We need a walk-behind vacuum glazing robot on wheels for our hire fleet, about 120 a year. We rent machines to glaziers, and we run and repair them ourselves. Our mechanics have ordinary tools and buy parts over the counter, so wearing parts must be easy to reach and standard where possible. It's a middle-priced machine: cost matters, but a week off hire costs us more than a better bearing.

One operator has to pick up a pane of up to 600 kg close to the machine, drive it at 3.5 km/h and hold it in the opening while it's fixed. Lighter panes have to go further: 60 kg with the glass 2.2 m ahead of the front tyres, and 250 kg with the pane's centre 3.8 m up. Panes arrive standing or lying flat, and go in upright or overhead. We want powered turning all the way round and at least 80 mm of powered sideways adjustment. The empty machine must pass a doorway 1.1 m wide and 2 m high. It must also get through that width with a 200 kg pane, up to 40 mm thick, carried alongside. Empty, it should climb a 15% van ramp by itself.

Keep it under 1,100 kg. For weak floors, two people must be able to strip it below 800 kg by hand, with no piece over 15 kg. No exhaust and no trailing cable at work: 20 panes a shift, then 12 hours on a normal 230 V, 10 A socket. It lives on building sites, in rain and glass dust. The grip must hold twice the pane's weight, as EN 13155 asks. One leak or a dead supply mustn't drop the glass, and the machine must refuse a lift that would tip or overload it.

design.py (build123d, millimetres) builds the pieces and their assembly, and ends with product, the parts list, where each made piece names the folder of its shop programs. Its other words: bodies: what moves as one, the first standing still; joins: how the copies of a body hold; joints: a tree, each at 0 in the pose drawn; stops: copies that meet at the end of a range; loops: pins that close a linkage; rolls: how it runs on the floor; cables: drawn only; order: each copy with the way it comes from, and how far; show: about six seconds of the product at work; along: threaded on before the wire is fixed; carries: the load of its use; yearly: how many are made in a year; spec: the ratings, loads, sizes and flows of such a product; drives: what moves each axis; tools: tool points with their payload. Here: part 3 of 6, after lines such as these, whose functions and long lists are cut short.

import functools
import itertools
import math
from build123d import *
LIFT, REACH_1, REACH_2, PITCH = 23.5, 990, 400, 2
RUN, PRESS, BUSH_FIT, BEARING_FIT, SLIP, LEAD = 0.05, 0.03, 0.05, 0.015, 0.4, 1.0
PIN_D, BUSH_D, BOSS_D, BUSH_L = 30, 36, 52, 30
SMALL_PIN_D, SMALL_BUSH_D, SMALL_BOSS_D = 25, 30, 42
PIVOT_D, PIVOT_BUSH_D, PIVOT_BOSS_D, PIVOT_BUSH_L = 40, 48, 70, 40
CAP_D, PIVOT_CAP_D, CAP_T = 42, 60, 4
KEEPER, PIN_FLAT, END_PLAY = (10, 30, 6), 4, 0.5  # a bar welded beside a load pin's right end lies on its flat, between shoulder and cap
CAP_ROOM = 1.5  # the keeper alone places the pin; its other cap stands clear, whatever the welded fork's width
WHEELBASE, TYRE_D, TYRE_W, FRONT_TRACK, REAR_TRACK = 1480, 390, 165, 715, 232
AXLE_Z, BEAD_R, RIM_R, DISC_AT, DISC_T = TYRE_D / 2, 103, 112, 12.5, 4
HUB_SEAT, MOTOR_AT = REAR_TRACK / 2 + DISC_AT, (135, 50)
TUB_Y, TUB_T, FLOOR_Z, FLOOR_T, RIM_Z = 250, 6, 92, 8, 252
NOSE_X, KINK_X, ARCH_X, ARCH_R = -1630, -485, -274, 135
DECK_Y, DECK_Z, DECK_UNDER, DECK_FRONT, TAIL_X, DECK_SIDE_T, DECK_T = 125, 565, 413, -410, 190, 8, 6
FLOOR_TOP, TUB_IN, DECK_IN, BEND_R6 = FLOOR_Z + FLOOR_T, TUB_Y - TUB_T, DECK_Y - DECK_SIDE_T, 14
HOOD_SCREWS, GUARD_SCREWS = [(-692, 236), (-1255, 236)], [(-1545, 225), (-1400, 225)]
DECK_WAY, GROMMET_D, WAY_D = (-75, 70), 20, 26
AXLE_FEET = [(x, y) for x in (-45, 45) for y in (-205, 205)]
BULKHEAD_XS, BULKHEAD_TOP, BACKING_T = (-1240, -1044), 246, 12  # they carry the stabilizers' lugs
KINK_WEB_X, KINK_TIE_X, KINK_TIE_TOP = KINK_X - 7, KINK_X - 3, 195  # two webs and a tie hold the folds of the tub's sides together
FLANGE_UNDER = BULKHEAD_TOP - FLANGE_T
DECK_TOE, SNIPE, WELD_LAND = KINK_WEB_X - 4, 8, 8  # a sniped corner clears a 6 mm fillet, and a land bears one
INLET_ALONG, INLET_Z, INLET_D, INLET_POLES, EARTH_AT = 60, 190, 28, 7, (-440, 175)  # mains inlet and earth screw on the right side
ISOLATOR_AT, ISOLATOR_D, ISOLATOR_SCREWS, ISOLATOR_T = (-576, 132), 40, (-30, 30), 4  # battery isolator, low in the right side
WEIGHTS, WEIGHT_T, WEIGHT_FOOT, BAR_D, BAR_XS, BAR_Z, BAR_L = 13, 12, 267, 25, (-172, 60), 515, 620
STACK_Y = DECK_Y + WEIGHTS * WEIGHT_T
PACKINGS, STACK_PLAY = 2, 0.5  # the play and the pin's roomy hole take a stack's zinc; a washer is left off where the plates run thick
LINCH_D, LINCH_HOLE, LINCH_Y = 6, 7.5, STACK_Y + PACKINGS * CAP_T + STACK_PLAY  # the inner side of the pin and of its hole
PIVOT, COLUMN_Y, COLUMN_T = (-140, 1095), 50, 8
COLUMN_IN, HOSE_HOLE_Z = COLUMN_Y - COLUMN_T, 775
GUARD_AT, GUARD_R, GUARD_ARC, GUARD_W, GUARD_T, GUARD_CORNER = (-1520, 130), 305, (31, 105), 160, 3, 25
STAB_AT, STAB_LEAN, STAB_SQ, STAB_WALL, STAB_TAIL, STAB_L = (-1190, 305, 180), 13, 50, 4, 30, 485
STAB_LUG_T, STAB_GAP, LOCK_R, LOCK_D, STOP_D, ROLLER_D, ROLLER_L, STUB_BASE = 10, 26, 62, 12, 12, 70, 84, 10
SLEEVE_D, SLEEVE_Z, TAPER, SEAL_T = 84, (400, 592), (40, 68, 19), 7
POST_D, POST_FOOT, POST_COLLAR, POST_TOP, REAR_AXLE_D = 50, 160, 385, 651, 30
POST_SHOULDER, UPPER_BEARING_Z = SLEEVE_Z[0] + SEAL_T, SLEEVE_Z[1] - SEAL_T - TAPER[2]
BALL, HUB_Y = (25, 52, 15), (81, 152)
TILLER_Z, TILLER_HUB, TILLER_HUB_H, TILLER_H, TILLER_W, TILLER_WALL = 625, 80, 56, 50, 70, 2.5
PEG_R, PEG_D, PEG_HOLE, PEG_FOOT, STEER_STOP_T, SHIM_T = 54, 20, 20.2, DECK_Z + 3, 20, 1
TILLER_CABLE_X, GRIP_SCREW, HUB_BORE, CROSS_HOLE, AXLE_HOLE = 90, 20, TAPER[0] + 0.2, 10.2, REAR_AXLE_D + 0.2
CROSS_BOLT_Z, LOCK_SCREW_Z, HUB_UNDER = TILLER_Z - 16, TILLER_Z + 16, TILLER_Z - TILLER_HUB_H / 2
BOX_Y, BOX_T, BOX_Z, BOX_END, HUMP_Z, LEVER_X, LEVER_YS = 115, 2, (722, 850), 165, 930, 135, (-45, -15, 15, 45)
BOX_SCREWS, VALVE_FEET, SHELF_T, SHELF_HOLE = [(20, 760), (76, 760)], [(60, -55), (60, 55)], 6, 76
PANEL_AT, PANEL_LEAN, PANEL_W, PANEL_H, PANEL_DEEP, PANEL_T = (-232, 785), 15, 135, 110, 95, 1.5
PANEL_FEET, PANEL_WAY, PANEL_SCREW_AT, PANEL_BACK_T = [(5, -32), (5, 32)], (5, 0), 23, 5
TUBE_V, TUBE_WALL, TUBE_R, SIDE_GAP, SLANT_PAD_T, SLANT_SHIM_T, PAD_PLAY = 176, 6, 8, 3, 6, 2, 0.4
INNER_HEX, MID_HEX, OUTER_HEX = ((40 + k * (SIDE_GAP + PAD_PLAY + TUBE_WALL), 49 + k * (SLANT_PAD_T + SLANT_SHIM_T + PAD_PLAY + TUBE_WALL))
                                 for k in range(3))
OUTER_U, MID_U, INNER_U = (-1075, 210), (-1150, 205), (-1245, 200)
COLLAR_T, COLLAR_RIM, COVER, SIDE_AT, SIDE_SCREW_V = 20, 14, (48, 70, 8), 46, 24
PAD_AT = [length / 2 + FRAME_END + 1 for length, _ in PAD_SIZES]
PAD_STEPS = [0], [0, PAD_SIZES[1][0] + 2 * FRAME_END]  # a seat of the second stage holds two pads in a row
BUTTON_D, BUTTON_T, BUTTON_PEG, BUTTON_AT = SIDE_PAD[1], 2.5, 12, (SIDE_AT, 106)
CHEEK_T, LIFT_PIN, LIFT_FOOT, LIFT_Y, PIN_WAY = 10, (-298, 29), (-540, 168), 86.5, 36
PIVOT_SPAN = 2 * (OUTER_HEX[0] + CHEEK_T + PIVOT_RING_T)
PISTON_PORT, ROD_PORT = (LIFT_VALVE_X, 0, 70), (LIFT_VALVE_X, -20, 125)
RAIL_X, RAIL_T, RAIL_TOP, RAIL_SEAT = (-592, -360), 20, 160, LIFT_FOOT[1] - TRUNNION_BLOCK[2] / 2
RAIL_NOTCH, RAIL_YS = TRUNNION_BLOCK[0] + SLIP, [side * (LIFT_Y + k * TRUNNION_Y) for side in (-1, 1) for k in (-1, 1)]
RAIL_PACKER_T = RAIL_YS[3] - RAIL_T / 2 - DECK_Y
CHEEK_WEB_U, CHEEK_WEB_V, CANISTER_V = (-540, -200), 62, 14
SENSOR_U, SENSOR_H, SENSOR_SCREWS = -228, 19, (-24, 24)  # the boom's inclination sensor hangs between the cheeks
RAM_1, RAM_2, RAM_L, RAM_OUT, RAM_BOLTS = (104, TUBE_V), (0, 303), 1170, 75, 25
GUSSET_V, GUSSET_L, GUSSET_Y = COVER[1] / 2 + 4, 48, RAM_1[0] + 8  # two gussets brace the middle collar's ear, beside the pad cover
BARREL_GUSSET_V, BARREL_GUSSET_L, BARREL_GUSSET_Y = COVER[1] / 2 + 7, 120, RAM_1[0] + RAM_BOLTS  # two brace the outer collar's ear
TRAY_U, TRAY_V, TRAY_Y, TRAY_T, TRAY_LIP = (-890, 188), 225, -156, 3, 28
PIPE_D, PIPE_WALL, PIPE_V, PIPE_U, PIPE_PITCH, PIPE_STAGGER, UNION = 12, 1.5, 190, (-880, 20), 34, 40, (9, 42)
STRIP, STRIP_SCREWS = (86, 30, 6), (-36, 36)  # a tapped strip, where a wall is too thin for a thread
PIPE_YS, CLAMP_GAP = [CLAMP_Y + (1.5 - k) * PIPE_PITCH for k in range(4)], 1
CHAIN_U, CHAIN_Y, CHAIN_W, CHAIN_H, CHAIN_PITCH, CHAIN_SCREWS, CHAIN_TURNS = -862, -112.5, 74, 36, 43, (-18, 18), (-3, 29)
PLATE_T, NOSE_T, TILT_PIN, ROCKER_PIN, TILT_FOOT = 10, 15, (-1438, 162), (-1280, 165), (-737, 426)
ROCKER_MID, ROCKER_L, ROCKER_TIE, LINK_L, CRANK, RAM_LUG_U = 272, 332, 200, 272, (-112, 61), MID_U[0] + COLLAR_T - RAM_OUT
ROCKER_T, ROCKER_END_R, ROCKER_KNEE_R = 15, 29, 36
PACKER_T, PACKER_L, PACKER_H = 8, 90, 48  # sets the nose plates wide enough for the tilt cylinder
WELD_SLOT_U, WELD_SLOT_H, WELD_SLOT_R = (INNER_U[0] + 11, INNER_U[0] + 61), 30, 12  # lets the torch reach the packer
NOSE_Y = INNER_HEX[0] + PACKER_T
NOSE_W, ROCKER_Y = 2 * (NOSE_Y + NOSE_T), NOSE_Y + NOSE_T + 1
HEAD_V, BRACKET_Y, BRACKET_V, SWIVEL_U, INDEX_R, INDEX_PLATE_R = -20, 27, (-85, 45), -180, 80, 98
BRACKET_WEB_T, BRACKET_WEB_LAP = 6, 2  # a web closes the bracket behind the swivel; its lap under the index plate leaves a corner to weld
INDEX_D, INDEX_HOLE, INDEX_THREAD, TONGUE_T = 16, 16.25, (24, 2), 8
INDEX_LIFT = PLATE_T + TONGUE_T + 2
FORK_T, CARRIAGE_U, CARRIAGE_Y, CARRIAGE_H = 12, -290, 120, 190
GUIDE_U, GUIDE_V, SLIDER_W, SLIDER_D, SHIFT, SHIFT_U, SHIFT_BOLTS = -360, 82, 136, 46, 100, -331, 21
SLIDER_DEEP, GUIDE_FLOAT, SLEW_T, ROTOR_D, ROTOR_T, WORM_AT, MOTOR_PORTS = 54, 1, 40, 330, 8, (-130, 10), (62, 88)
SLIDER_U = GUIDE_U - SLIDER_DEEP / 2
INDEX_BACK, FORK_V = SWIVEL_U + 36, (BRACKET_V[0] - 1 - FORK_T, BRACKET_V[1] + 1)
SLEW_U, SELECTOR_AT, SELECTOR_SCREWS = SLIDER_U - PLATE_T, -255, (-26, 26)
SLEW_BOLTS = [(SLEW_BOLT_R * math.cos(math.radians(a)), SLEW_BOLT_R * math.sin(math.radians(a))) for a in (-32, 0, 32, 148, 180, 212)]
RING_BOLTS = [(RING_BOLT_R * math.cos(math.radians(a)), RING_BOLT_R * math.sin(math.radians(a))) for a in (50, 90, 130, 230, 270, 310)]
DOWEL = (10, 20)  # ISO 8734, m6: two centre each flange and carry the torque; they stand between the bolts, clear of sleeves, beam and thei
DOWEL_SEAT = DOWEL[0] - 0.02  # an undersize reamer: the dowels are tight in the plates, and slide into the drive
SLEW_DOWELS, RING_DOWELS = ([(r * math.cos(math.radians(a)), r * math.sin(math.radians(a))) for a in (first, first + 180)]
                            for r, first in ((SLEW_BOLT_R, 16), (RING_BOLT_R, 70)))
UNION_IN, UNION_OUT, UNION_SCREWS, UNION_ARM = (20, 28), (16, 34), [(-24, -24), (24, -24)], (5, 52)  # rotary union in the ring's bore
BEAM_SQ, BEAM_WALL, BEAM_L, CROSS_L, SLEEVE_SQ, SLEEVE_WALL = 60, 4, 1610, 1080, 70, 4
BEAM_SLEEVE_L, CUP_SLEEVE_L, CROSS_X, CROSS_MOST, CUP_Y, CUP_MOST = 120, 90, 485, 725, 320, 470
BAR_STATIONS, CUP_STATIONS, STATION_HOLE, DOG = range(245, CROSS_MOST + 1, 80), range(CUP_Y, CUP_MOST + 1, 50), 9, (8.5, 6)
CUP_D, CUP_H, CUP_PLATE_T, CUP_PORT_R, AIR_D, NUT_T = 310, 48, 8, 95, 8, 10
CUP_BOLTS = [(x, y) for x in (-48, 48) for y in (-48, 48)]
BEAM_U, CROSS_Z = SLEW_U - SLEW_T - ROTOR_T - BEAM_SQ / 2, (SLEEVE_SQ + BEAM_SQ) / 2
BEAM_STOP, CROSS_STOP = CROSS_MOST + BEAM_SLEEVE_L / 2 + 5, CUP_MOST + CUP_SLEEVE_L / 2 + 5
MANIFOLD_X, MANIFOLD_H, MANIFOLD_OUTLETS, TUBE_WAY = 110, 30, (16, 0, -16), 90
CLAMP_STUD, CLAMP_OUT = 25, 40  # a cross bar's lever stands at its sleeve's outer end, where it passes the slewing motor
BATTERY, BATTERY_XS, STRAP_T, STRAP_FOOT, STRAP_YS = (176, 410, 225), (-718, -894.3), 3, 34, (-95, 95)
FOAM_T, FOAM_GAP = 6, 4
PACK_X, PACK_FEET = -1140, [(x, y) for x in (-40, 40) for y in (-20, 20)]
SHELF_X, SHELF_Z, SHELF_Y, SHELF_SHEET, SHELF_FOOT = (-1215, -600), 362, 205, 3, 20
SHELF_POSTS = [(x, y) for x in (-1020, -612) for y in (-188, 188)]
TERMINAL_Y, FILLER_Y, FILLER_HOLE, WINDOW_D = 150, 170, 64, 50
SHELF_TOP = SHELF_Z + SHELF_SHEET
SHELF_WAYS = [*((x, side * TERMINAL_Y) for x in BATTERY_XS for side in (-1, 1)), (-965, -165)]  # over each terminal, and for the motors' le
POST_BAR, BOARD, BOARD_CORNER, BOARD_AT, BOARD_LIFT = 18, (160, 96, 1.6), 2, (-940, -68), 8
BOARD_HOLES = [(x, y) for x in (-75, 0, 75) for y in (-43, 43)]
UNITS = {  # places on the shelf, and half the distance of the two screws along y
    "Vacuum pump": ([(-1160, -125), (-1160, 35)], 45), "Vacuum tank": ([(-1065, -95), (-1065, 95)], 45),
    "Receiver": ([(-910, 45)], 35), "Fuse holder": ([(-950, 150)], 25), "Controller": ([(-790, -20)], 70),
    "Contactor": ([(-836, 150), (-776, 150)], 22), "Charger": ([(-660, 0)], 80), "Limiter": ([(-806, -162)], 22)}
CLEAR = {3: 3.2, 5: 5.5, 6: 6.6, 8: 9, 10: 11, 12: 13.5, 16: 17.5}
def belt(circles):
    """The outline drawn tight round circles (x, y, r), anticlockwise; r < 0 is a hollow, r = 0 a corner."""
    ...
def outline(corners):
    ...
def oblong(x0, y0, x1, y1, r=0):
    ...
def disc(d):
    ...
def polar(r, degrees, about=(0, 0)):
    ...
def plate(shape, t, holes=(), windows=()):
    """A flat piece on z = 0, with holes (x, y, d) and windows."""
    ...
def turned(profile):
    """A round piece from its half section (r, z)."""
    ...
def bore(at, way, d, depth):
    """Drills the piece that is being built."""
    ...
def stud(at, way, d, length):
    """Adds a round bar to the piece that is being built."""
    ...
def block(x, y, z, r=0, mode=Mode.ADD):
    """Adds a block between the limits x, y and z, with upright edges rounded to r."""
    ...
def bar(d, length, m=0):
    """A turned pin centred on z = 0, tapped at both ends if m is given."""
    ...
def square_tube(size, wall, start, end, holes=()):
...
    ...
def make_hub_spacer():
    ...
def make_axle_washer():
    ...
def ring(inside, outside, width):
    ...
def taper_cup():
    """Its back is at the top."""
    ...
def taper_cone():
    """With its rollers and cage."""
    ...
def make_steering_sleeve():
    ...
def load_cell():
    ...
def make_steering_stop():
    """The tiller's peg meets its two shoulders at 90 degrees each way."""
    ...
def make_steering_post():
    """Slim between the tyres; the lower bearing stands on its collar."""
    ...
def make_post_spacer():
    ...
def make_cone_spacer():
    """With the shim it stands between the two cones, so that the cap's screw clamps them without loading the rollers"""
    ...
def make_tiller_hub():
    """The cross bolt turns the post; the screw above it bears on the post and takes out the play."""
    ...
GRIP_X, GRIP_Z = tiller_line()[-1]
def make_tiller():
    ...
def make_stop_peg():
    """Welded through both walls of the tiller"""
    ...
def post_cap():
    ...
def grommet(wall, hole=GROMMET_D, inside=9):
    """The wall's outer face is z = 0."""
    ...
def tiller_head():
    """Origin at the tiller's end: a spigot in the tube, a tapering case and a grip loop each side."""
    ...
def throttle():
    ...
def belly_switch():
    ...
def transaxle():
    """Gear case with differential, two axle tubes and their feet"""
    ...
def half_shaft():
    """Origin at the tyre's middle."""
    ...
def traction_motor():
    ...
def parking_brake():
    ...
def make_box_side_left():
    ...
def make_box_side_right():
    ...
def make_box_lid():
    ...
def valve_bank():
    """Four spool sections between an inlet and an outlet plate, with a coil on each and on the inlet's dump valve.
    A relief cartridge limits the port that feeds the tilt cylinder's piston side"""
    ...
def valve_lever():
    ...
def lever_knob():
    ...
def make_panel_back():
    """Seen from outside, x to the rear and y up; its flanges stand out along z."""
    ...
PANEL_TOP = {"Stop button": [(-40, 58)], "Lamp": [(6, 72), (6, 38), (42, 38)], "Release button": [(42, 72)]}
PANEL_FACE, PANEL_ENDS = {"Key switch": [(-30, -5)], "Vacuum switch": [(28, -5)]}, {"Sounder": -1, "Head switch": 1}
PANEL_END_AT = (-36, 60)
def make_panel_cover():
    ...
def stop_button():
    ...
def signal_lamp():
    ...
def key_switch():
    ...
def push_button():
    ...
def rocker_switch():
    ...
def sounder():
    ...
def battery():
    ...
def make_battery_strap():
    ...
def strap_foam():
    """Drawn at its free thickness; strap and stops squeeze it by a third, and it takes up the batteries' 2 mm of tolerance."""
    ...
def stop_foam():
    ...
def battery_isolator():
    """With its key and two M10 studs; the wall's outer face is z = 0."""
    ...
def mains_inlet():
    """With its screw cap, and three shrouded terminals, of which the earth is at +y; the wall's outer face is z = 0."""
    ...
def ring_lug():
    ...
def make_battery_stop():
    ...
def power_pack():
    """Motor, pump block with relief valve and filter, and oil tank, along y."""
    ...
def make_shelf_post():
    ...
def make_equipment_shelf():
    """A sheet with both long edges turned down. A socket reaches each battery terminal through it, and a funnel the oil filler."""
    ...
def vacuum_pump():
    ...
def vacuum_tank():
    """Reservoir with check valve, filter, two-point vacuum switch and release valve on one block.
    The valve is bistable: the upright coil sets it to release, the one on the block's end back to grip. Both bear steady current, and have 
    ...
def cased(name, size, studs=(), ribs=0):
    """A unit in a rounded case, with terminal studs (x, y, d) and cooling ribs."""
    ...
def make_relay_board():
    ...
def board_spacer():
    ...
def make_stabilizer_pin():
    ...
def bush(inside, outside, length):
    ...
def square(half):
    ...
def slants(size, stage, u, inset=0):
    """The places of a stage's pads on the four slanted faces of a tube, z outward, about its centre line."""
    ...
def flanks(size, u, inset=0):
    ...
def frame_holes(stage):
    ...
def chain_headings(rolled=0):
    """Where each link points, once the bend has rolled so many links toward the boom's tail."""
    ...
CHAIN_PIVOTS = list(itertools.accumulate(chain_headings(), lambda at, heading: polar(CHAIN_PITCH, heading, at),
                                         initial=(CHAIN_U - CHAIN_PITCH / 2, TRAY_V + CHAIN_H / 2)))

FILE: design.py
CHAIN_END_U, CHAIN_END_V = CHAIN_PIVOTS[-1][0] + CHAIN_PITCH / 2 + REACH_1 + REACH_2, CHAIN_PIVOTS[-1][1]


# ---------------------------------------------------------------- nose and tilt linkage

def make_nose_plate():
    """Carries the tilt pin and the rocker, and reaches back over the boom to the tilt cylinder's foot.
    8 mm fillets, all round inside its slot and down its rear edge, join it to the packer."""
    shape = belt([(*TILT_PIN, 32), (-1275, 170, 50), (-1174, 125, 5), (-1072, 298, -85), (*TILT_FOOT, 35), (-1078, 270, 185), (-1368, 315, -100)])
    slot = oblong(WELD_SLOT_U[0], TUBE_V - WELD_SLOT_H / 2, WELD_SLOT_U[1], TUBE_V + WELD_SLOT_H / 2, WELD_SLOT_R)
    return plate(shape, NOSE_T, [(*TILT_PIN, PIN_D), (*ROCKER_PIN, SMALL_BOSS_D + SLIP), (*TILT_FOOT, SMALL_PIN_D)], [slot])


def make_nose_packer():
    """Welded to the tube first, along its top, bottom and rear; it stands out behind the nose plate as the land of that plate's rear seam."""
    return plate(oblong(INNER_U[0], TUBE_V - PACKER_H / 2, INNER_U[0] + PACKER_L, TUBE_V + PACKER_H / 2), PACKER_T)


def make_nose_bulkhead():
    return plate(oblong(-NOSE_Y, -56, NOSE_Y, 56), PLATE_T, [(0, 0, 12)])


def make_ram_lug():
    return plate(oblong(-NOSE_Y, -30, NOSE_Y, 30), COLLAR_T, [(0, 0, CLEAR[16])])


def make_chain_bracket():
    y, u = -NOSE_W / 2, CHAIN_END_U
    shape = outline([(-1225, y), (-1225, -100, 10), (-1170, -155, 10), (u + 45, -155, 10), (u + 45, -72, 8), (-1150, -72, 8), (-1168, y)])
    return plate(shape, 6, [(u, CHAIN_Y + y, 6) for y in CHAIN_SCREWS])


def make_rocker():
    """Widest at the link's pin, where the cylinder bends it most."""
    knee = (ROCKER_MID, 0, ROCKER_KNEE_R)
    return plate(belt([(0, 0, ROCKER_END_R), knee, (ROCKER_L, 0, ROCKER_END_R), knee]), ROCKER_T,
                 [(x, 0, SMALL_PIN_D) for x in (0, ROCKER_MID, ROCKER_L)])


def make_rocker_tie():
    return bar(SMALL_PIN_D, 2 * ROCKER_Y)


def make_link():
    return plate(belt([(0, 0, 31), (LINK_L, 0, 25)]), NOSE_T, [(0, 0, SMALL_BOSS_D + SLIP), (LINK_L, 0, SMALL_PIN_D)])


# ---------------------------------------------------------------- head

def make_bracket_side():
    low, high = BRACKET_V[0] + PLATE_T, BRACKET_V[1] - PLATE_T
    shape = belt([(0, 0, 36), (-42, 90, -42), (*CRANK, 29), (INDEX_BACK + 1, high, 0), (-225, high, 0), (-225, low, 0), (-140, low + 200, 200)])
    return plate(shape, PLATE_T, [(0, 0, BOSS_D + SLIP), (*CRANK, SMALL_BOSS_D + SLIP)])


def make_index_plate():
    """Origin on the swivel axis; the carriage meets its two ears at 90 degrees."""
    back, ear = INDEX_BACK - SWIVEL_U, SWIVEL_U - CARRIAGE_U
    shape = belt([(back - 6, ear - 6, 6), (0, 0, INDEX_PLATE_R), (back - 6, 6 - ear, 6)])
    return plate(shape, PLATE_T, [(0, 0, BOSS_D + SLIP), *((*polar(INDEX_R, a), INDEX_HOLE) for a in (90, 135, 180, 225, 270))])


def make_bracket_floor():
    return plate(oblong(-45, -42, 38, 42, 10), PLATE_T, [(0, 0, BOSS_D + SLIP)])


def make_bracket_web():
    """Makes a box of floor, sides and index plate, against the twist of a pane swung aside"""
    return plate(oblong(-BRACKET_Y, BRACKET_V[0] + PLATE_T, BRACKET_Y, BRACKET_V[1] - PLATE_T), BRACKET_WEB_T)


def fork_plate(holes):
    end = CARRIAGE_U - SWIVEL_U
    return plate(belt([(0, 0, 35), (-52, 76, -40), (end, 72, 0), (end, -72, 0), (-52, -76, -40)]), FORK_T, [(0, 0, PIN_D), *holes])


def make_upper_fork():
    return fork_plate([(-INDEX_R, 0, INDEX_THREAD[0])])


def make_lower_fork():
    return fork_plate([(SELECTOR_AT - SWIVEL_U, y, 6) for y in SELECTOR_SCREWS])


def make_index_tongue():
    """Lies under the index plate and takes the plunger's tip, so that it works in double shear"""
    end = CARRIAGE_U - SWIVEL_U
    return plate(belt([(-INDEX_R, 0, 18), (end, 35, 0), (end, -35, 0)]), TONGUE_T, [(-INDEX_R, 0, INDEX_HOLE)])


def plunger_body():
    """A sprung index plunger; its hexagon seats on z = 0."""
    r, pin = INDEX_THREAD[0] / 2, (INDEX_D + RUN) / 2
    with BuildPart() as piece:
        add(turned([(pin, -FORK_T), (r, -FORK_T), (r, 30), (pin, 30), (pin, 4 + INDEX_LIFT), (9.6, 4 + INDEX_LIFT), (9.6, 0), (pin, 0)]))
        add(nut(2 * r, 27, 8))
    return piece.part


def plunger_pin():
    r, tip = INDEX_D / 2, -FORK_T - INDEX_LIFT
    return turned([(0, tip), (r - 1, tip), (r, tip + 1.5), (r, 0), (9.5, 0), (9.5, 4), (r, 4), (r, 30.2),
                   (12, 30.2), (12, 41), (16.5, 45), (16.5, 54, 3), (0, 54)])


def make_carriage_back():
    return plate(oblong(-CARRIAGE_Y, -CARRIAGE_H / 2, CARRIAGE_Y, CARRIAGE_H / 2), FORK_T)


def carriage_side(stock):
    """The lower guide bar floats up and down in a slot, and finds the slider's centre distance; stock is left in it until after welding."""
    h = CARRIAGE_H / 2
    shape = belt([(CARRIAGE_U, -h, 0), (CARRIAGE_U, h, 0), (GUIDE_U, GUIDE_V, 22.5), (GUIDE_U - 22, 48, -10),
                  (GUIDE_U - 22, -48, -10), (GUIDE_U, -GUIDE_V, 22.5)])
    slot = belt([(GUIDE_U, side * GUIDE_FLOAT - GUIDE_V, PIN_D / 2 - stock) for side in (-1, 1)])
    return plate(shape, FORK_T, [(GUIDE_U, GUIDE_V, PIN_D), (SHIFT_U, 0, 24), *((SHIFT_U + u, v, 8) for u, v in square(SHIFT_BOLTS))], [slot])


def make_carriage_side():
    return carriage_side(0)


def make_slider_plate():
    holes = [(*at, d) for places, d in ((SLEW_BOLTS, CLEAR[8]), (SLEW_DOWELS, DOWEL_SEAT), (UNION_SCREWS, CLEAR[6])) for at in places]
    return plate(oblong(-100, -100, 100, 100, 30), PLATE_T, holes, [belt([(side * UNION_IN[0], UNION_IN[1], 12) for side in (-1, 1)])])


def make_shift_lug():
    """A web on the slider plate; both sleeves are set against its ends and welded to it, and its snipes clear their fillets"""
    half, back = GUIDE_V - SLIDER_D / 2, SLIDER_U + SLIDER_DEEP - WELD_LAND
    end = [(back, half, 0), (SLIDER_U + SNIPE, half, 0), (SLIDER_U, half - SNIPE, 0)]
    return plate(belt([(SHIFT_U, 0, 18), *end, *((u, -v, 0) for u, v, _ in end[::-1])]), FORK_T, [(SHIFT_U, 0, CLEAR[10])])


def selector_valve():
    """Sends one pair of hoses to the side shift or to the rotation; it hangs from z = 0."""
    with BuildPart() as piece:
        block((-24, 24), (-34, 34), (-40, 0), 3)
        stud((0, -34, -22), (0, -1, 0), 34, 48)
        for y in SELECTOR_SCREWS:
            bore((0, y, 0), (0, 0, -1), CLEAR[6], 40)
    return piece.part


def slew_housing():
    """Worm slewing drive, 62:1, with its worm below; its back is z = 0."""
    with BuildPart() as piece:
        add(turned([(45, 0), (100, 0), (100, 34), (80, 34), (80, 29), (84, 29), (84, 22), (80, 22), (80, 10), (45, 10)]))
        stud((-95, *WORM_AT), (1, 0, 0), 52, 190)
        block((-55, 55), (WORM_AT[0], -88), (0, 30))
        for x, y in SLEW_BOLTS:
            bore((x, y, 0), (0, 0, 1), 8, 18)
        for x, y in SLEW_DOWELS:
            bore((x, y, 0), (0, 0, 1), DOWEL[0] + PRESS, DOWEL[1] - PLATE_T + 1)
    return piece.part


def slew_ring():
    with BuildPart() as piece:
        add(turned([(45, 10.1), (79.9, 10.1), (79.9, 22.1), (83.9, 22.1), (83.9, 28.9), (79.9, 28.9), (79.9, SLEW_T), (45, SLEW_T)]))
        for x, y in RING_BOLTS:
            bore((x, y, SLEW_T), (0, 0, -1), 10, 22)
        for x, y in RING_DOWELS:
            bore((x, y, SLEW_T), (0, 0, -1), DOWEL[0] + PRESS, DOWEL[1] - ROTOR_T + 1)
    return piece.part


def orbital_motor():
    with BuildPart() as piece:
        add(turned([(0, 0), (26, 0), (26, 14), (30, 16), (30, 105, 6), (0, 105)]))
        for z in MOTOR_PORTS:
            stud((-26, 0, z), (-1, 0, 0), 15, 16)
    return piece.part


def union_stator():
    """Flange and spindle of the rotary union; its two inlets reach back through the slider plate, whose face is z = 0."""
    with BuildPart() as piece:
        add(turned([(0, 0), (42, 0), (42, 14), (12, 14), (12, 38), (15, 38), (15, 42), (0, 42)]))
        for side in (-1, 1):
            stud((side * UNION_IN[0], UNION_IN[1], 0), (0, 0, -1), 13, 22)
        for x, y in UNION_SCREWS:
            bore((x, y, 0), (0, 0, 1), 6, 12)
    return piece.part


def union_rotor():
    """Its arm lies in a notch of the rotor plate, and its two elbows point past the main beam."""
    top = SLEW_T + ROTOR_T - 1.5
    with BuildPart() as piece:
        add(turned([(12.05, 14.1), (28, 14.1), (28, top), (0, top), (0, 42.1), (15.1, 42.1), (15.1, 37.9), (12.05, 37.9)]))
        block((-UNION_ARM[0], UNION_ARM[0]), (-UNION_ARM[1], -20), (SLEW_T + 0.5, top))
        for x in (-UNION_OUT[0], UNION_OUT[0]):
            block((x - 5, x + 5), (16, UNION_OUT[1] + 5), (22, 33))
            stud((x, UNION_OUT[1], 33), (0, 0, 1), 9, top - 33)
    return piece.part


# ---------------------------------------------------------------- cup frame

def make_rotor_plate():
    windows = [outline([(sx * 48, sy * 78, 8), (sx * 80, sy * 46, 8), (sx * 138, sy * 46, 10), (sx * 108, sy * 108, 60), (sx * 48, sy * 138, 10)])
               for sx in (-1, 1) for sy in (-1, 1)]
    notch = oblong(-UNION_ARM[0] - SLIP / 2, -UNION_ARM[1] - 1, UNION_ARM[0] + SLIP / 2, 0, 1)
    holes = [(0, 0, TUBE_WAY), *((x, y, CLEAR[10]) for x, y in RING_BOLTS), *((x, y, DOWEL_SEAT) for x, y in RING_DOWELS)]
    return plate(disc(ROTOR_D), ROTOR_T, holes, [*windows, notch])


def make_main_beam():
    """Along z; +y is its top, and +x its back, where the clamp levers' dog points go into a row of holes."""
    holes = [((0, BEAM_SQ / 2, side * BEAM_STOP), (0, -1, 0), CLEAR[6], BEAM_SQ) for side in (-1, 1)]
    holes += [((BEAM_SQ / 2, 0, side * (z + CLAMP_OUT)), (-1, 0, 0), STATION_HOLE, BEAM_WALL) for side in (-1, 1) for z in BAR_STATIONS]
    return square_tube(BEAM_SQ, BEAM_WALL, -BEAM_L / 2, BEAM_L / 2, holes)


def make_cross_bar():
    """Along z; +y is its back."""
    holes = [((BEAM_SQ / 2, 0, side * CROSS_STOP), (-1, 0, 0), CLEAR[6], BEAM_SQ) for side in (-1, 1)]
    holes += [((0, BEAM_SQ / 2, side * z), (0, -1, 0), STATION_HOLE, BEAM_WALL) for side in (-1, 1) for z in CUP_STATIONS]
    return square_tube(BEAM_SQ, BEAM_WALL, -CROSS_L / 2, CROSS_L / 2, holes)


def sleeve(length, clamp=0):
    return square_tube(SLEEVE_SQ, SLEEVE_WALL, -length / 2, length / 2, [((0, SLEEVE_SQ / 2, clamp), (0, -1, 0), CLEAR[12], SLEEVE_WALL)])


def make_beam_sleeve():
    return sleeve(BEAM_SLEEVE_L, CLAMP_OUT)


def make_cup_sleeve():
    return sleeve(CUP_SLEEVE_L)


def make_cup_plate():
    return plate(oblong(-62, -62, 62, 62, 14), CUP_PLATE_T, [(x, y, CLEAR[8]) for x, y in CUP_BOLTS])


def make_cup_spacer():
    return plate(oblong(-20, -40, 20, 40, 3), (SLEEVE_SQ - BEAM_SQ) / 2)


def cup():
    """Ribbed rubber pad with its lip, on a domed back plate whose boss is z = 0."""
    r = CUP_D / 2
    with BuildPart() as piece:
        add(turned([(0, 0), (80, 0), (84, 8), (112, 8), (140, 17, 30), (r, CUP_H - 3), (r, CUP_H), (r - 5, CUP_H), (136, 36), (0, 36)]))
        with PolarLocations(86, 24):
            with Locations((0, 0, 38)):
                Box(92, 6, 6)
        stud((0, 0, 36), (0, 0, 1), 56, 5)
        for x, y in CUP_BOLTS:
            bore((x, y, 0), (0, 0, 1), 8, 18)
        bore((CUP_PORT_R, 0, 8), (0, 0, 1), 13.2, 12)  # G1/4 port
        bore((CUP_PORT_R, 0, 8), (0, 0, 1), AIR_D, 40)
    return piece.part


def cup_valve():
    with BuildPart() as piece:
        add(nut(AIR_D, 19, 34))
        stud((0, 0, -9), (0, 0, 1), 13.2, 9)
        stud((0, 0, 34), (0, 0, 1), 13, 12)
        bore((0, 0, -9), (0, 0, 1), AIR_D, 55)
        block((-4, 4), (9, 15), (6, 30))
    return piece.part


def clamp_lever(rise):
    """Adjustable clamp lever, M12. Its dog point carries the load, and the shoulder behind it, at z = 0, takes up the sleeve's play."""
    r, deep = DOG[0] / 2, DOG[1]
    with BuildPart() as piece:
        add(turned([(0, -deep), (r - 1, -deep), (r, 1 - deep), (r, 0), (6, 0), (6, CLAMP_STUD), (9, CLAMP_STUD),
                    (11, CLAMP_STUD + 14), (11, CLAMP_STUD + 32, 4), (0, CLAMP_STUD + 32)]))
        with BuildSketch(Plane.XZ):
            add(belt([(4, CLAMP_STUD + 22, 7), (88, CLAMP_STUD + 22 + rise, 5)]))
        extrude(amount=6.5, both=True)
    return piece.part


def tube_plug():
    wall, inside = BEAM_WALL, BEAM_SQ / 2 - BEAM_WALL + PRESS
    with BuildPart() as piece:
        block((-BEAM_SQ / 2, BEAM_SQ / 2), (-BEAM_SQ / 2, BEAM_SQ / 2), (0, 3), 2 * wall)
        block((-inside, inside), (-inside, inside), (-8, 0), wall)
        block((2 - inside, inside - 2), (2 - inside, inside - 2), (-8, 0), wall, Mode.SUBTRACT)
    return piece.part


def manifold():
    """One circuit's distributor with its vacuum gauge, standing on z = 0."""
    with BuildPart() as piece:
        block((-42, 42), (-18, 18), (0, MANIFOLD_H), 3)
        stud((-52, 0, MANIFOLD_H / 2), (1, 0, 0), 12, 104)
        stud((0, 0, MANIFOLD_H), (0, 0, 1), 14, 36)
        stud((0, -13, 86), (0, 1, 0), 52, 26)
        for x in MANIFOLD_OUTLETS:
            stud((x, -18, MANIFOLD_H / 2), (0, -1, 0), 12, 10)
        for x in STRIP_SCREWS:
            bore((x, 0, 0), (0, 0, 1), CLEAR[5], MANIFOLD_H)
    return piece.part


# ---------------------------------------------------------------- where everything stands

def at_xz(x, z, y=0):
    return Pos(x, y, z)


def aim(start, end):
    """A frame at start (x, z) whose x points to end."""
    return at_xz(*start) * Rot(0, -math.degrees(math.atan2(end[1] - start[1], end[0] - start[0])), 0)


def flat(frame, point):
    """A point (x, z) of a frame, in the frame above it."""
    spot = (frame * at_xz(*point)).position
    return spot.X, spot.Z


UPRIGHT, ACROSS, ALONG_X, OVER = Rot(90, 0, 0), Location(Plane.YZ), Rot(0, 90, 0), Rot(180, 0, 0)
FORWARD = Location(Plane((0, 0, 0), x_dir=(0, -1, 0), z_dir=(-1, 0, 0)))
SIDES = (-1, 1)


def outward(side):
    """Turns z to point out of the machine's left (-1) or right (1) side."""
    return Rot(-90 * side, 0, 0)


def pair(inner, t):
    """Two plates drawn in x and z, left then right, with their inner faces at +-inner."""
    return [Pos(0, -inner, 0) * UPRIGHT, Pos(0, inner + t, 0) * UPRIGHT]


def ends(place, length):
    """The two ends of something centred on place, z outward."""
    return [place * Pos(0, 0, length / 2), place * OVER * Pos(0, 0, length / 2)]


BOOM = at_xz(*PIVOT) * Rot(0, LIFT, 0)
MIDDLE = BOOM * Pos(-REACH_1, 0, 0)
INNER = MIDDLE * Pos(-REACH_2, 0, 0)
OUTER_TUBE, MIDDLE_TUBE, INNER_TUBE = (frame * Pos(0, 0, TUBE_V) for frame in (BOOM, MIDDLE, INNER))
TILTED = at_xz(*TILT_PIN) * Rot(0, PITCH - LIFT, 0)
HEAD = INNER * TILTED
SWIVEL, CARRIAGE = HEAD * Pos(SWIVEL_U, 0, 0), HEAD * Pos(0, 0, HEAD_V)
SLEW, CUPS = CARRIAGE * Pos(SLEW_U, 0, 0) * FORWARD, CARRIAGE * Pos(BEAM_U, 0, 0) * FORWARD

CRANK_AT = flat(TILTED, CRANK)
SPAN = math.dist(ROCKER_PIN, CRANK_AT)
SPAN_ANGLE = math.atan2(CRANK_AT[1] - ROCKER_PIN[1], CRANK_AT[0] - ROCKER_PIN[0])
ROCKER_ANGLE = math.degrees(SPAN_ANGLE - math.acos((ROCKER_MID ** 2 + SPAN ** 2 - LINK_L ** 2) / (2 * ROCKER_MID * SPAN)))
KNEE, ROCKER_TIP, LIFT_HEAD = polar(ROCKER_MID, ROCKER_ANGLE, ROCKER_PIN), polar(ROCKER_L, ROCKER_ANGLE, ROCKER_PIN), flat(BOOM, LIFT_PIN)
ROCKER, LINK = INNER * aim(ROCKER_PIN, KNEE), INNER * aim(KNEE, CRANK_AT)
TILT_RAM, TILT_LENGTH = INNER * aim(TILT_FOOT, ROCKER_TIP) * ALONG_X, math.dist(TILT_FOOT, ROCKER_TIP)
LIFT_RAMS, LIFT_LENGTH = [Pos(0, side * LIFT_Y, 0) * aim(LIFT_FOOT, LIFT_HEAD) * ALONG_X for side in SIDES], math.dist(LIFT_FOOT, LIFT_HEAD)
TRUNNIONS = [at_xz(*LIFT_FOOT, y) * Rot(0, 0, turn) for y, turn in zip(RAIL_YS, (0, 180, 180, 0))]  # y points away from the barrel
GAUGES = [*(ram * Pos(*PISTON_PORT) * OVER for ram in LIFT_RAMS), LIFT_RAMS[0] * Pos(*ROD_PORT) * UPRIGHT]
RAM_HEADS = [BOOM * Pos(OUTER_U[0] + COLLAR_T, *RAM_1) * ALONG_X, MIDDLE * Pos(MID_U[0] + COLLAR_T, *RAM_2) * ALONG_X]
RAM_TIPS = [MIDDLE * Pos(MID_U[0] + COLLAR_T, *RAM_1) * ALONG_X, INNER * Pos(RAM_LUG_U, *RAM_2) * ALONG_X]
SHIFT_HEAD = CARRIAGE * Pos(SHIFT_U, CARRIAGE_Y + FORK_T, 0) * outward(1)
SHIFT_TIP = SHIFT_HEAD * Pos(0, 0, -RAM_OUT - SHIFT / 2)
CHAIN = [BOOM * at_xz(*pivot, CHAIN_Y) * UPRIGHT * Rot(0, 0, heading) for pivot, heading in zip(CHAIN_PIVOTS, chain_headings())]
MOUTHS = [(OUTER_TUBE, OUTER_HEX, OUTER_U[0]), (MIDDLE_TUBE, MID_HEX, MID_U[0])]
TAILS = [(MIDDLE_TUBE, MID_HEX, MID_U[1]), (INNER_TUBE, INNER_HEX, INNER_U[1])]
# For each stage, the seats of its pads, z away from the wall that carries them: four in the mouth and four on the next section's tail
MOUTH_SEATS = [[tube_at * at * OVER for at in slants(size, k, u + PAD_AT[k], TUBE_WALL)] for k, (tube_at, size, u) in enumerate(MOUTHS)]
TAIL_SEATS = [[tube_at * at * Rot(0, 0, 180) for at in slants(size, k, u - PAD_AT[k])] for k, (tube_at, size, u) in enumerate(TAILS)]
SEATS = [[seat * Pos(step, 0, 0) for seat in mouth + tail for step in steps] for mouth, tail, steps in zip(MOUTH_SEATS, TAIL_SEATS, PAD_STEPS)]
MOUTH_LINERS = [[tube_at * at for at in flanks(size, u, TUBE_WALL + SIDE_GAP)] for tube_at, size, u in MOUTHS]
TAIL_LINERS = [[tube_at * at * Rot(0, 0, 180) for at in flanks(size, u)] for tube_at, size, u in TAILS]
FRAME_BOLTS = [seat * Pos(x, y, -TUBE_WALL) * OVER for k, seats in enumerate(MOUTH_SEATS) for seat in seats for x, y in frame_holes(k)]
COVERS = [tube_at * at for tube_at, size, u in MOUTHS for at in flanks(size, u + SIDE_AT)]
BUTTONS = [at * Pos(u, 0, 0) for liners in TAIL_LINERS for at in liners for u in BUTTON_AT]
SIDE_SCREWS = [at * Pos(0, v, COVER[2]) for at in COVERS for v in (-SIDE_SCREW_V, SIDE_SCREW_V)]
GUSSETS = [MIDDLE_TUBE * Pos(0, 0, v) for v in (-GUSSET_V - PLATE_T, GUSSET_V)]
BARREL_GUSSETS = [OUTER_TUBE * Pos(0, 0, v) for v in (-BARREL_GUSSET_V - PLATE_T, BARREL_GUSSET_V)]
PIPES = [BOOM * Pos(sum(PIPE_U) / 2 + k % 2 * PIPE_STAGGER, y, PIPE_V) * ALONG_X for k, y in enumerate(PIPE_YS)]
PIPE_ENDS = [ends(at, PIPE_U[1] - PIPE_U[0]) for at in PIPES]
SENSOR = BOOM * Pos(SENSOR_U, 0, CHEEK_WEB_V)

FRONT_WHEELS = [Pos(-WHEELBASE, side * FRONT_TRACK / 2, AXLE_Z) * outward(side) for side in SIDES]
REAR_HUBS = [Pos(0, 0, AXLE_Z) * outward(side) for side in SIDES]
WHEELS = FRONT_WHEELS + [hub * Pos(0, 0, REAR_TRACK / 2) for hub in REAR_HUBS]
HUB_BEARINGS = [hub * Pos(0, 0, y) for hub in REAR_HUBS for y in (HUB_Y[0], HUB_Y[1] - BALL[2])]
POST_BEARINGS = [Pos(0, 0, POST_SHOULDER), Pos(0, 0, UPPER_BEARING_Z + TAPER[2]) * OVER]
MOTOR = Pos(MOTOR_AT[0] - WHEELBASE, 0, AXLE_Z + MOTOR_AT[1])
GRIP = Pos(GRIP_X, 0, GRIP_Z)
STABS = [Pos(STAB_AT[0], side * STAB_AT[1], STAB_AT[2]) * Rot(-side * STAB_LEAN, 0, 0) for side in SIDES]
STUBS = [stab * Pos(STAB_L, 0, 0) * ALONG_X for stab in STABS]
PANEL = at_xz(*PANEL_AT, -COLUMN_Y) * Rot(0, PANEL_LEAN, 0) * UPRIGHT
DEVICES = {name: [PANEL * Pos(x, PANEL_H / 2, z) * Rot(-90, 0, 0) for x, z in spots] for name, spots in PANEL_TOP.items()}
DEVICES |= {name: [PANEL * Pos(x, y, PANEL_DEEP) for x, y in spots] for name, spots in PANEL_FACE.items()}
DEVICES |= {name: [PANEL * Pos(side * PANEL_W / 2, *PANEL_END_AT) * Rot(0, 90 * side, 0)] for name, side in PANEL_ENDS.items()}
ISOLATOR = at_xz(*ISOLATOR_AT, TUB_Y) * outward(1)
BATTERY_STOPS = [Pos(sum(BATTERY_XS) / 2, side * (BATTERY[1] / 2 + FOAM_GAP), FLOOR_TOP) * Rot(0, 0, 90 - 90 * side) for side in SIDES]
SHELVED = {name: [Pos(x, y, SHELF_TOP) for x, y in spots] for name, (spots, _) in UNITS.items()}

BARS = [CUPS * Pos(x, 0, 0) for x in (CROSS_X, -CROSS_X)]
CUP_SLEEVES = [bar_at * Pos(0, y, CROSS_Z) for bar_at in BARS for y in (CUP_Y, -CUP_Y)]
CUP_PLATES = [at * Pos(0, 0, SLEEVE_SQ / 2) for at in CUP_SLEEVES] + [bar_at * Pos(0, 0, CROSS_Z + SLEEVE_SQ / 2) for bar_at in BARS]
CUP_BACKS = [at * Pos(0, 0, CUP_PLATE_T) * Rot(0, 0, turn) for at, turn in zip(CUP_PLATES, (180, 180, 0, 0, 180, 0))]
CUP_PORTS = [at * Pos(CUP_PORT_R, 0, 8) * OVER for at in CUP_BACKS]
CLAMPS = [at * OVER for at in [BARS[0] * Pos(CLAMP_OUT, 0, 0), BARS[1] * Pos(-CLAMP_OUT, 0, 0), *CUP_SLEEVES]]
CLAMP_LEVERS = [at * Pos(0, 0, BEAM_SQ / 2) * Rot(0, 0, turn) for at, turn in zip(CLAMPS, (-90, -90, -90, 0, -90, -90))]
SLEW_MOTOR = SLEW * Pos(-95, *WORM_AT) * Rot(0, -90, 0)
DOWELS = [SLEW * Pos(x, y, 1 - PLATE_T + DOWEL[1] / 2) for x, y in SLEW_DOWELS]
DOWELS += [SLEW * Pos(x, y, SLEW_T + ROTOR_T - 1 - DOWEL[1] / 2) for x, y in RING_DOWELS]
MANIFOLDS = [CUPS * Pos(x, BEAM_SQ / 2 + STRIP[2], 0) * Rot(-90, 0, 0) for x in (MANIFOLD_X, -MANIFOLD_X)]

# The pins that a cap and a screw hold at each end: (copy, body, place, length)
PINS = [("Stabilizer pin-1", "frame", STABS[0], 2 * (STAB_GAP + STAB_LUG_T)),
        ("Stabilizer pin-2", "frame", STABS[1], 2 * (STAB_GAP + STAB_LUG_T)),
        ("Lift head pin-1", "boom", BOOM * at_xz(*LIFT_PIN) * UPRIGHT, 2 * (LIFT_Y + 16)),
        ("Tilt pin-1", "inner", HEAD * UPRIGHT, NOSE_W),
        ("Link pin-1", "inner", INNER * at_xz(*TILT_FOOT) * UPRIGHT, NOSE_W),
        ("Link pin-2", "link", INNER * at_xz(*CRANK_AT) * UPRIGHT, NOSE_W),
        *((f"Rocker pin-{k + 1}", "rocker", ROCKER * Pos(x, 0, 0) * UPRIGHT, 2 * (ROCKER_Y + ROCKER_T))
          for k, x in enumerate((0, ROCKER_MID, ROCKER_L))),
        ("Swivel pin-1", "fork", SWIVEL * Pos(0, 0, HEAD_V), FORK_V[1] + FORK_T - FORK_V[0]),
        *((f"Guide bar-{k + 1}", "fork", CARRIAGE * at_xz(GUIDE_U, v) * UPRIGHT, 2 * (CARRIAGE_Y + FORK_T))
          for k, v in enumerate((GUIDE_V, -GUIDE_V)))]
PIN_AT = {copy: place for copy, _, place, _ in PINS}
# The keyed pins: (diameter, the plate that their keeper is welded to)
KEYED = {"Tilt pin-1": (PIN_D, "Nose plate-2"), "Link pin-1": (SMALL_PIN_D, "Nose plate-2"),
         "Link pin-2": (SMALL_PIN_D, "Link-2"), **{f"Rocker pin-{k}": (SMALL_PIN_D, "Rocker-2") for k in (1, 2, 3)},
         "Swivel pin-1": (PIN_D, "Lower fork-1")}


def pin_ends(place, span, keyed):
    first, second = ends(place, span)
    return [first * Pos(0, 0, CAP_ROOM * keyed), second * Pos(0, 0, (KEEPER[2] + END_PLAY) * keyed)]


def keeper_at(place, span, d):
    return ends(place, span)[1] * Pos(PIN_FLAT - d / 2 - SLIP / 2, 0, 0)


PIN_ENDS = [end for copy, _, place, span in PINS for end in pin_ends(place, span, copy in KEYED)]

PIVOT_ENDS = [*pin_ends(BOOM * UPRIGHT, PIVOT_SPAN, True), Pos(0, 0, HUB_UNDER + TILLER_HUB_H)]
KEEPERS = [keeper_at(BOOM * UPRIGHT, PIVOT_SPAN, PIVOT_D),
           *(keeper_at(place, span, KEYED[copy][0]) for copy, _, place, span in PINS if copy in KEYED)]


def bushes(place, boss, length=BUSH_L):
    return [end * Pos(0, 0, -length / 2) for end in ends(place, boss)]


SMALL_BUSHES = [*bushes(ROCKER * UPRIGHT, NOSE_W), *bushes(LINK * UPRIGHT, NOSE_W), *bushes(PIN_AT["Link pin-2"], 2 * NOSE_Y - 2)]
LARGE_BUSHES = [*bushes(HEAD * UPRIGHT, 2 * NOSE_Y - 2), *bushes(PIN_AT["Swivel pin-1"], BRACKET_V[1] - BRACKET_V[0]),
                *bushes(PIN_AT["Guide bar-1"], SLIDER_W), *bushes(PIN_AT["Guide bar-2"], SLIDER_W)]
CAPS = PIN_ENDS + [stub * Pos(0, 0, STUB_BASE + ROLLER_L + 1) for stub in STUBS]
STOP_SCREWS = [ends(CUPS * Pos(x, 0, 0) * Rot(-90, 0, 90), BEAM_SQ) for x in (BEAM_STOP, -BEAM_STOP)]
STOP_SCREWS += [ends(at * Pos(0, y, CROSS_Z) * ALONG_X, BEAM_SQ) for at in BARS for y in (CROSS_STOP, -CROSS_STOP)]
PLUNGER = SWIVEL * Pos(-INDEX_R, 0, FORK_V[1] + FORK_T)
CHAIN_FEET = [BOOM * at_xz(CHAIN_U, TRAY_V, CHAIN_Y), INNER * at_xz(CHAIN_END_U, CHAIN_END_V - CHAIN_H / 2, CHAIN_Y)]


def copies_of(piece, places):
    return [place * piece for place in places]


if __name__ == "__main__":
    assembly = Compound(children=[
        # chassis
        Pos(0, 0, FLOOR_Z) * make_tub_floor(),  # Tub floor-1
        Pos() * make_tub_side_left(),  # Tub side left-1
        Pos() * make_tub_side_right(),  # Tub side right-1
        Pos(NOSE_X, 0, 0) * ACROSS * make_tub_nose(),  # Tub nose-1
        *copies_of(make_bulkhead(), [Pos(x, 0, 0) * ACROSS for x in BULKHEAD_XS]),  # Bulkhead
        *copies_of(make_kink_web(), [Pos(KINK_WEB_X + FLOOR_T, 0, 0) * Rot(0, 0, 180) * ACROSS, Pos(KINK_WEB_X, 0, 0) * ACROSS]),  # Kink web
        Pos(KINK_TIE_X, 0, 0) * ACROSS * make_kink_tie(),  # Kink tie-1
        *copies_of(make_tub_flange(), [Pos(0, 0, BULKHEAD_TOP) * OVER, Pos(0, 0, FLANGE_UNDER)]),  # Tub flange
        *copies_of(make_lift_rail(), [Pos(0, y + RAIL_T / 2, 0) * UPRIGHT for y in RAIL_YS]),  # Lift rail
        *copies_of(make_rail_packer(), pair(DECK_Y, RAIL_PACKER_T)),  # Rail packer
        *copies_of(make_lug_backing(), pair(TUB_IN - BACKING_T, BACKING_T)),  # Lug backing
        *copies_of(make_deck_side(), pair(DECK_IN, DECK_SIDE_T)),  # Deck side
        UPRIGHT * make_deck_top(),  # Deck top-1
        UPRIGHT * make_deck_arch(),  # Deck arch-1
        pair(COLUMN_IN, COLUMN_T)[0] * make_column_side_left(),  # Column side left-1
        pair(COLUMN_IN, COLUMN_T)[1] * make_column_side_right(),  # Column side right-1
        UPRIGHT * make_column_front(),  # Column front-1
        UPRIGHT * make_column_back(),  # Column back-1
        at_xz(*PIVOT) * UPRIGHT * make_pivot_boss(),  # Pivot boss-1
        *copies_of(bush(PIVOT_D, PIVOT_BUSH_D, PIVOT_BUSH_L), bushes(at_xz(*PIVOT) * UPRIGHT, 2 * OUTER_HEX[0] - 2, PIVOT_BUSH_L)),  # Pivot bush
        Pos(0, 0, BOX_Z[0]) * make_valve_shelf(),  # Valve shelf-1
        Pos(0, COLUMN_T / 2, 0) * UPRIGHT * make_shelf_gusset(),  # Shelf gusset-1
        *copies_of(make_weight_bar(), [at_xz(x, BAR_Z) * UPRIGHT for x in BAR_XS]),  # Weight bar
        *copies_of(make_counterweight(), [pair(DECK_Y + k * WEIGHT_T, WEIGHT_T)[side] for side in (0, 1) for k in range(WEIGHTS)]),  # Counterweight
        *copies_of(ring(BAR_D + 1, 44, CAP_T), [Pos(x, side * (STACK_Y + k * CAP_T), BAR_Z) * outward(side) for side in SIDES for k in range(PACKINGS) for x in BAR_XS]),  # Weight washer
        *copies_of(linch_pin(), [Pos(x, side * (LINCH_Y + LINCH_D / 2), BAR_Z) * UPRIGHT for side in SIDES for x in BAR_XS]),  # Linch pin
        # hood and mudguards
        Pos() * make_hood(),  # Hood-1
        *copies_of(make_hood_tab(), [Pos(x, 0, 0) * Rot(0, 0, 90 * side) * UPRIGHT for side in SIDES for x, _ in HOOD_SCREWS]),  # Hood tab
        *copies_of(screw("Hood screw"), [at_xz(x, z, side * TUB_Y) * outward(side) for side in SIDES for x, z in HOOD_SCREWS]),  # Hood screw
        at_xz(*GUARD_AT, -TUB_Y) * UPRIGHT * make_mudguard_left(),  # Mudguard left-1
        at_xz(*GUARD_AT, TUB_Y + GUARD_W) * UPRIGHT * make_mudguard_right(),  # Mudguard right-1
        *copies_of(make_mudguard_flange(), pair(TUB_Y, GUARD_T)),  # Mudguard flange
        *copies_of(screw("Mudguard screw"), [at_xz(x, z, side * (TUB_Y + GUARD_T)) * outward(side) for side in SIDES for x, z in GUARD_SCREWS]),  # Mudguard screw
        # stabilizers
        *copies_of(make_upper_lug(), [STABS[0] * Pos(0, 0, STAB_GAP + STAB_LUG_T) * OVER, STABS[1] * Pos(0, 0, STAB_GAP)]),  # Upper lug
        *copies_of(make_lower_lug(), [STABS[0] * Pos(0, 0, -STAB_GAP) * OVER, STABS[1] * Pos(0, 0, -STAB_GAP - STAB_LUG_T)]),  # Lower lug
        *copies_of(make_stop_bar(), [stab * Pos(x, side * y, 0) for stab, side in zip(STABS, SIDES) for x, y in STAB_STOPS]),  # Stop bar
        *copies_of(make_stabilizer_arm(), [stab * ALONG_X for stab in STABS]),  # Stabilizer arm
        *copies_of(make_stabilizer_boss(), STABS),  # Stabilizer boss
        *copies_of(make_roller_stub(), STUBS),  # Roller stub
        *copies_of(make_roller(), [stub * Pos(0, 0, STUB_BASE + 0.5) for stub in STUBS]),  # Roller
        *copies_of(make_stabilizer_pin(), STABS),  # Stabilizer pin
        *copies_of(make_lock_pin(), [stab * Pos(LOCK_R, 0, STAB_GAP + STAB_LUG_T) for stab in STABS]),  # Lock pin
        # drive, wheels and steering
        Pos(-WHEELBASE, 0, AXLE_Z) * transaxle(),  # Transaxle-1
        MOTOR * Pos(0, 40, 0) * outward(1) * traction_motor(),  # Traction motor-1
        MOTOR * Pos(0, -70, 0) * outward(-1) * parking_brake(),  # Parking brake-1
        *copies_of(half_shaft(), FRONT_WHEELS),  # Half shaft
        *copies_of(screw("Axle bolt"), [Pos(x - WHEELBASE, y, FLOOR_Z) * OVER for x, y in AXLE_FEET]),  # Axle bolt
        *copies_of(tyre(), WHEELS),  # Tyre
        *copies_of(rim(), WHEELS),  # Rim
        *copies_of(screw("Wheel bolt"), [wheel * Pos(x, y, DISC_AT + DISC_T) for wheel in WHEELS for x, y in WHEEL_BOLTS]),  # Wheel bolt
        Pos() * make_steering_sleeve(),  # Steering sleeve-1
        Pos(0, 0, DECK_Z) * make_steering_stop(),  # Steering stop-1
        *copies_of(taper_cup(), POST_BEARINGS),  # Post bearing cup
        *copies_of(taper_cone(), POST_BEARINGS),  # Post bearing cone
        *copies_of(ring(POST_D, TAPER[1] + 0.25, SEAL_T - 1), [Pos(0, 0, SLEEVE_Z[0]), Pos(0, 0, SLEEVE_Z[1] - SEAL_T + 1)]),  # Post seal
        Pos() * make_steering_post(),  # Steering post-1
        REAR_HUBS[0] * make_rear_axle(),  # Rear axle-1
        *copies_of(make_rear_hub(), REAR_HUBS),  # Rear hub
        *copies_of(ring(33.7, BALL[1], BALL[2]), HUB_BEARINGS),  # Hub bearing outer
        *copies_of(ring(BALL[0], 33.6, BALL[2]), HUB_BEARINGS),  # Hub bearing inner
        *copies_of(make_hub_spacer(), [hub * Pos(0, 0, sum(HUB_Y) / 2) for hub in REAR_HUBS]),  # Hub spacer
        *copies_of(make_axle_washer(), [hub * Pos(0, 0, HUB_Y[1]) for hub in REAR_HUBS]),  # Axle washer
        *copies_of(screw("Hub bolt"), [hub * Pos(0, 0, HUB_Y[1] + CAP_T) for hub in REAR_HUBS]),  # Hub bolt
        Pos(0, 0, (HUB_UNDER + UPPER_BEARING_Z + TAPER[2]) / 2) * make_post_spacer(),  # Post spacer-1
        Pos(0, 0, (UPPER_BEARING_Z - SHIM_T + POST_SHOULDER + TAPER[2]) / 2) * make_cone_spacer(),  # Cone spacer-1
        Pos(0, 0, UPPER_BEARING_Z - SHIM_T) * ring(HUB_BORE, POST_D, SHIM_T),  # Post shim-1
        Pos(0, 0, POST_SHOULDER + TAPER[2]) * load_cell(),  # Load cell-1
        Pos(0, 0, TILLER_Z) * make_tiller_hub(),  # Tiller hub-1
        Pos() * make_tiller(),  # Tiller-1
        Pos(PEG_R, 0, (TILLER_Z + TILLER_H / 2 + PEG_FOOT) / 2) * make_stop_peg(),  # Stop peg-1
        Pos(0, -TILLER_HUB / 2, CROSS_BOLT_Z) * outward(-1) * screw("Cross bolt"),  # Cross bolt-1
        Pos(0, TILLER_HUB / 2, CROSS_BOLT_Z) * outward(1) * nut(10, 16, 8.4, 3),  # Cross nut-1
        Pos(0, -TAPER[0] / 2 - 25, LOCK_SCREW_Z) * outward(-1) * screw("Lock screw"),  # Lock screw-1
        PIVOT_ENDS[2] * post_cap(),  # Post cover-1
        Pos(*DECK_WAY, DECK_Z) * grommet(DECK_T),  # Deck grommet-1
        Pos(TILLER_CABLE_X, TILLER_W / 2, TILLER_Z) * outward(1) * grommet(TILLER_WALL),  # Tiller grommet-1
        GRIP * tiller_head(),  # Tiller head-1
        *copies_of(throttle(), [GRIP * Pos(205 + 18, -48, 8) * UPRIGHT, GRIP * Pos(205 + 18, 48, 8) * Rot(0, -90, 0) * outward(1)]),  # Throttle
        GRIP * Pos(205, 0, 0) * belly_switch(),  # Belly switch-1
        *copies_of(screw("Grip screw"), [GRIP * Pos(-GRIP_SCREW, side * TILLER_W / 2, 0) * outward(side) for side in SIDES]),  # Grip screw
        # lever box and panel
        Pos() * valve_bank(),  # Valve bank-1
        *copies_of(valve_lever(), [Pos(LEVER_X, y, 800) for y in LEVER_YS]),  # Valve lever
        *copies_of(lever_knob(), [Pos(LEVER_X, y, 895) for y in LEVER_YS]),  # Lever knob
        *copies_of(screw("Valve screw"), [Pos(x, y, BOX_Z[0]) * OVER for x, y in VALVE_FEET]),  # Valve screw
        Pos() * make_box_side_left(),  # Box side left-1
        Pos() * make_box_side_right(),  # Box side right-1
        UPRIGHT * make_box_lid(),  # Box lid-1
        *copies_of(screw("Box screw"), [at_xz(x, z, side * BOX_Y) * outward(side) for side in SIDES for x, z in BOX_SCREWS]),  # Box screw
        PANEL * Pos(*PANEL_WAY, 0) * grommet(COLUMN_T, WAY_D, 19),  # Panel grommet-1
        PANEL * make_panel_back(),  # Panel back-1
        *copies_of(screw("Panel back screw"), [PANEL * Pos(x, y, PANEL_BACK_T) for x, y in PANEL_FEET]),  # Panel back screw
        PANEL * make_panel_cover(),  # Panel cover-1
        *copies_of(screw("Panel screw"), ends(PANEL * Pos(0, 0, PANEL_SCREW_AT) * ALONG_X, PANEL_W)),  # Panel screw
        *copies_of(stop_button(), DEVICES["Stop button"]),  # Stop button
        *copies_of(signal_lamp(), DEVICES["Lamp"][:1]),  # Green lamp
        *copies_of(signal_lamp(), DEVICES["Lamp"][1:2]),  # Red lamp
        *copies_of(signal_lamp(), DEVICES["Lamp"][2:]),  # Overload lamp
        *copies_of(push_button(), DEVICES["Release button"]),  # Release button
        *copies_of(key_switch(), DEVICES["Vacuum switch"]),  # Vacuum switch
        *copies_of(rocker_switch(), DEVICES["Head switch"]),  # Head switch
        *copies_of(key_switch(), DEVICES["Key switch"]),  # Key switch
        *copies_of(sounder(), DEVICES["Sounder"]),  # Sounder
        *copies_of(nut(22, 26, 6), [at * Pos(0, 0, -PANEL_T) * OVER for places in DEVICES.values() for at in places]),  # Device nut
        # under the hood
        *copies_of(make_battery_stop(), BATTERY_STOPS),  # Battery stop
        *copies_of(stop_foam(), BATTERY_STOPS),  # Stop foam
        *copies_of(battery(), [Pos(x, 0, FLOOR_TOP) for x in BATTERY_XS]),  # Battery
        *copies_of(make_battery_strap(), [Pos(0, y, FLOOR_TOP) * UPRIGHT for y in STRAP_YS]),  # Battery strap
        *copies_of(strap_foam(), [Pos(0, y, FLOOR_TOP) * UPRIGHT for y in STRAP_YS]),  # Strap foam
        ISOLATOR * battery_isolator(),  # Battery isolator-1
        *copies_of(screw("Isolator screw"), [ISOLATOR * Pos(x, 0, ISOLATOR_T) for x in ISOLATOR_SCREWS]),  # Isolator screw
        INLET.location * Pos(0, 0, TUB_T) * mains_inlet(),  # Mains inlet-1
        INLET.location * OVER * nut(INLET_D, 34, 7),  # Inlet nut-1
        Pos(*EARTH_AT, FLOOR_TOP) * Rot(0, 0, 180) * ring_lug(),  # Earth lug-1
        Pos(*EARTH_AT, FLOOR_TOP + 1) * screw("Earth screw"),  # Earth screw-1
        *copies_of(screw("Strap screw"), [Pos(x, y, FLOOR_TOP + STRAP_T) for x, y in STRAP_SCREWS]),  # Strap screw
        Pos(PACK_X, 0, FLOOR_TOP) * power_pack(),  # Power pack-1
        *copies_of(screw("Pack bolt"), [Pos(PACK_X + x, y, FLOOR_Z) * OVER for x, y in PACK_FEET]),  # Pack bolt
        *copies_of(make_shelf_post(), [Pos(x, y, (FLOOR_TOP + SHELF_Z) / 2) for x, y in SHELF_POSTS]),  # Shelf post
        *copies_of(screw("Post bolt"), [Pos(x, y, FLOOR_Z) * OVER for x, y in SHELF_POSTS]),  # Post bolt
        Pos(0, 0, SHELF_Z) * make_equipment_shelf(),  # Equipment shelf-1
        *copies_of(grommet(SHELF_SHEET, WINDOW_D, 42), [Pos(x, y, SHELF_TOP) for x, y in SHELF_WAYS]),  # Shelf grommet
        *copies_of(screw("Shelf screw"), [Pos(x, y, SHELF_TOP) for x, y in SHELF_POSTS]),  # Shelf screw
        *copies_of(vacuum_pump(), SHELVED["Vacuum pump"]),  # Vacuum pump
        *copies_of(vacuum_tank(), SHELVED["Vacuum tank"]),  # Vacuum tank
        *copies_of(cased("Receiver", (90, 120, 48), [(25, 40, 10)]), SHELVED["Receiver"]),  # Receiver
        *copies_of(cased("Fuse holder", (44, 80, 30), [(0, -25, 8), (0, 25, 8)]), SHELVED["Fuse holder"]),  # Fuse holder
        *copies_of(cased("Controller", (120, 180, 52), [(x, -72, 8) for x in (-42, -14, 14, 42)], 9), SHELVED["Controller"]),  # Controller
        *copies_of(cased("Contactor", (56, 66, 70), [(0, -16, 8), (0, 16, 8)]), SHELVED["Contactor"]),  # Contactor
        *copies_of(cased("Charger", (104, 220, 62), (), 8), SHELVED["Charger"]),  # Charger
        *copies_of(cased("Limiter", (90, 70, 40)), SHELVED["Limiter"]),  # Limiter
        *copies_of(screw("Unit screw"), [Pos(x, y + s * half, SHELF_Z) * OVER for spots, half in UNITS.values() for x, y in spots for s in SIDES]),  # Unit screw
        *copies_of(board_spacer(), [Pos(BOARD_AT[0] + x, BOARD_AT[1] + y, SHELF_TOP) for x, y in BOARD_HOLES]),  # Board spacer
        Pos(*BOARD_AT, SHELF_TOP + BOARD_LIFT) * make_relay_board(),  # Relay board-1
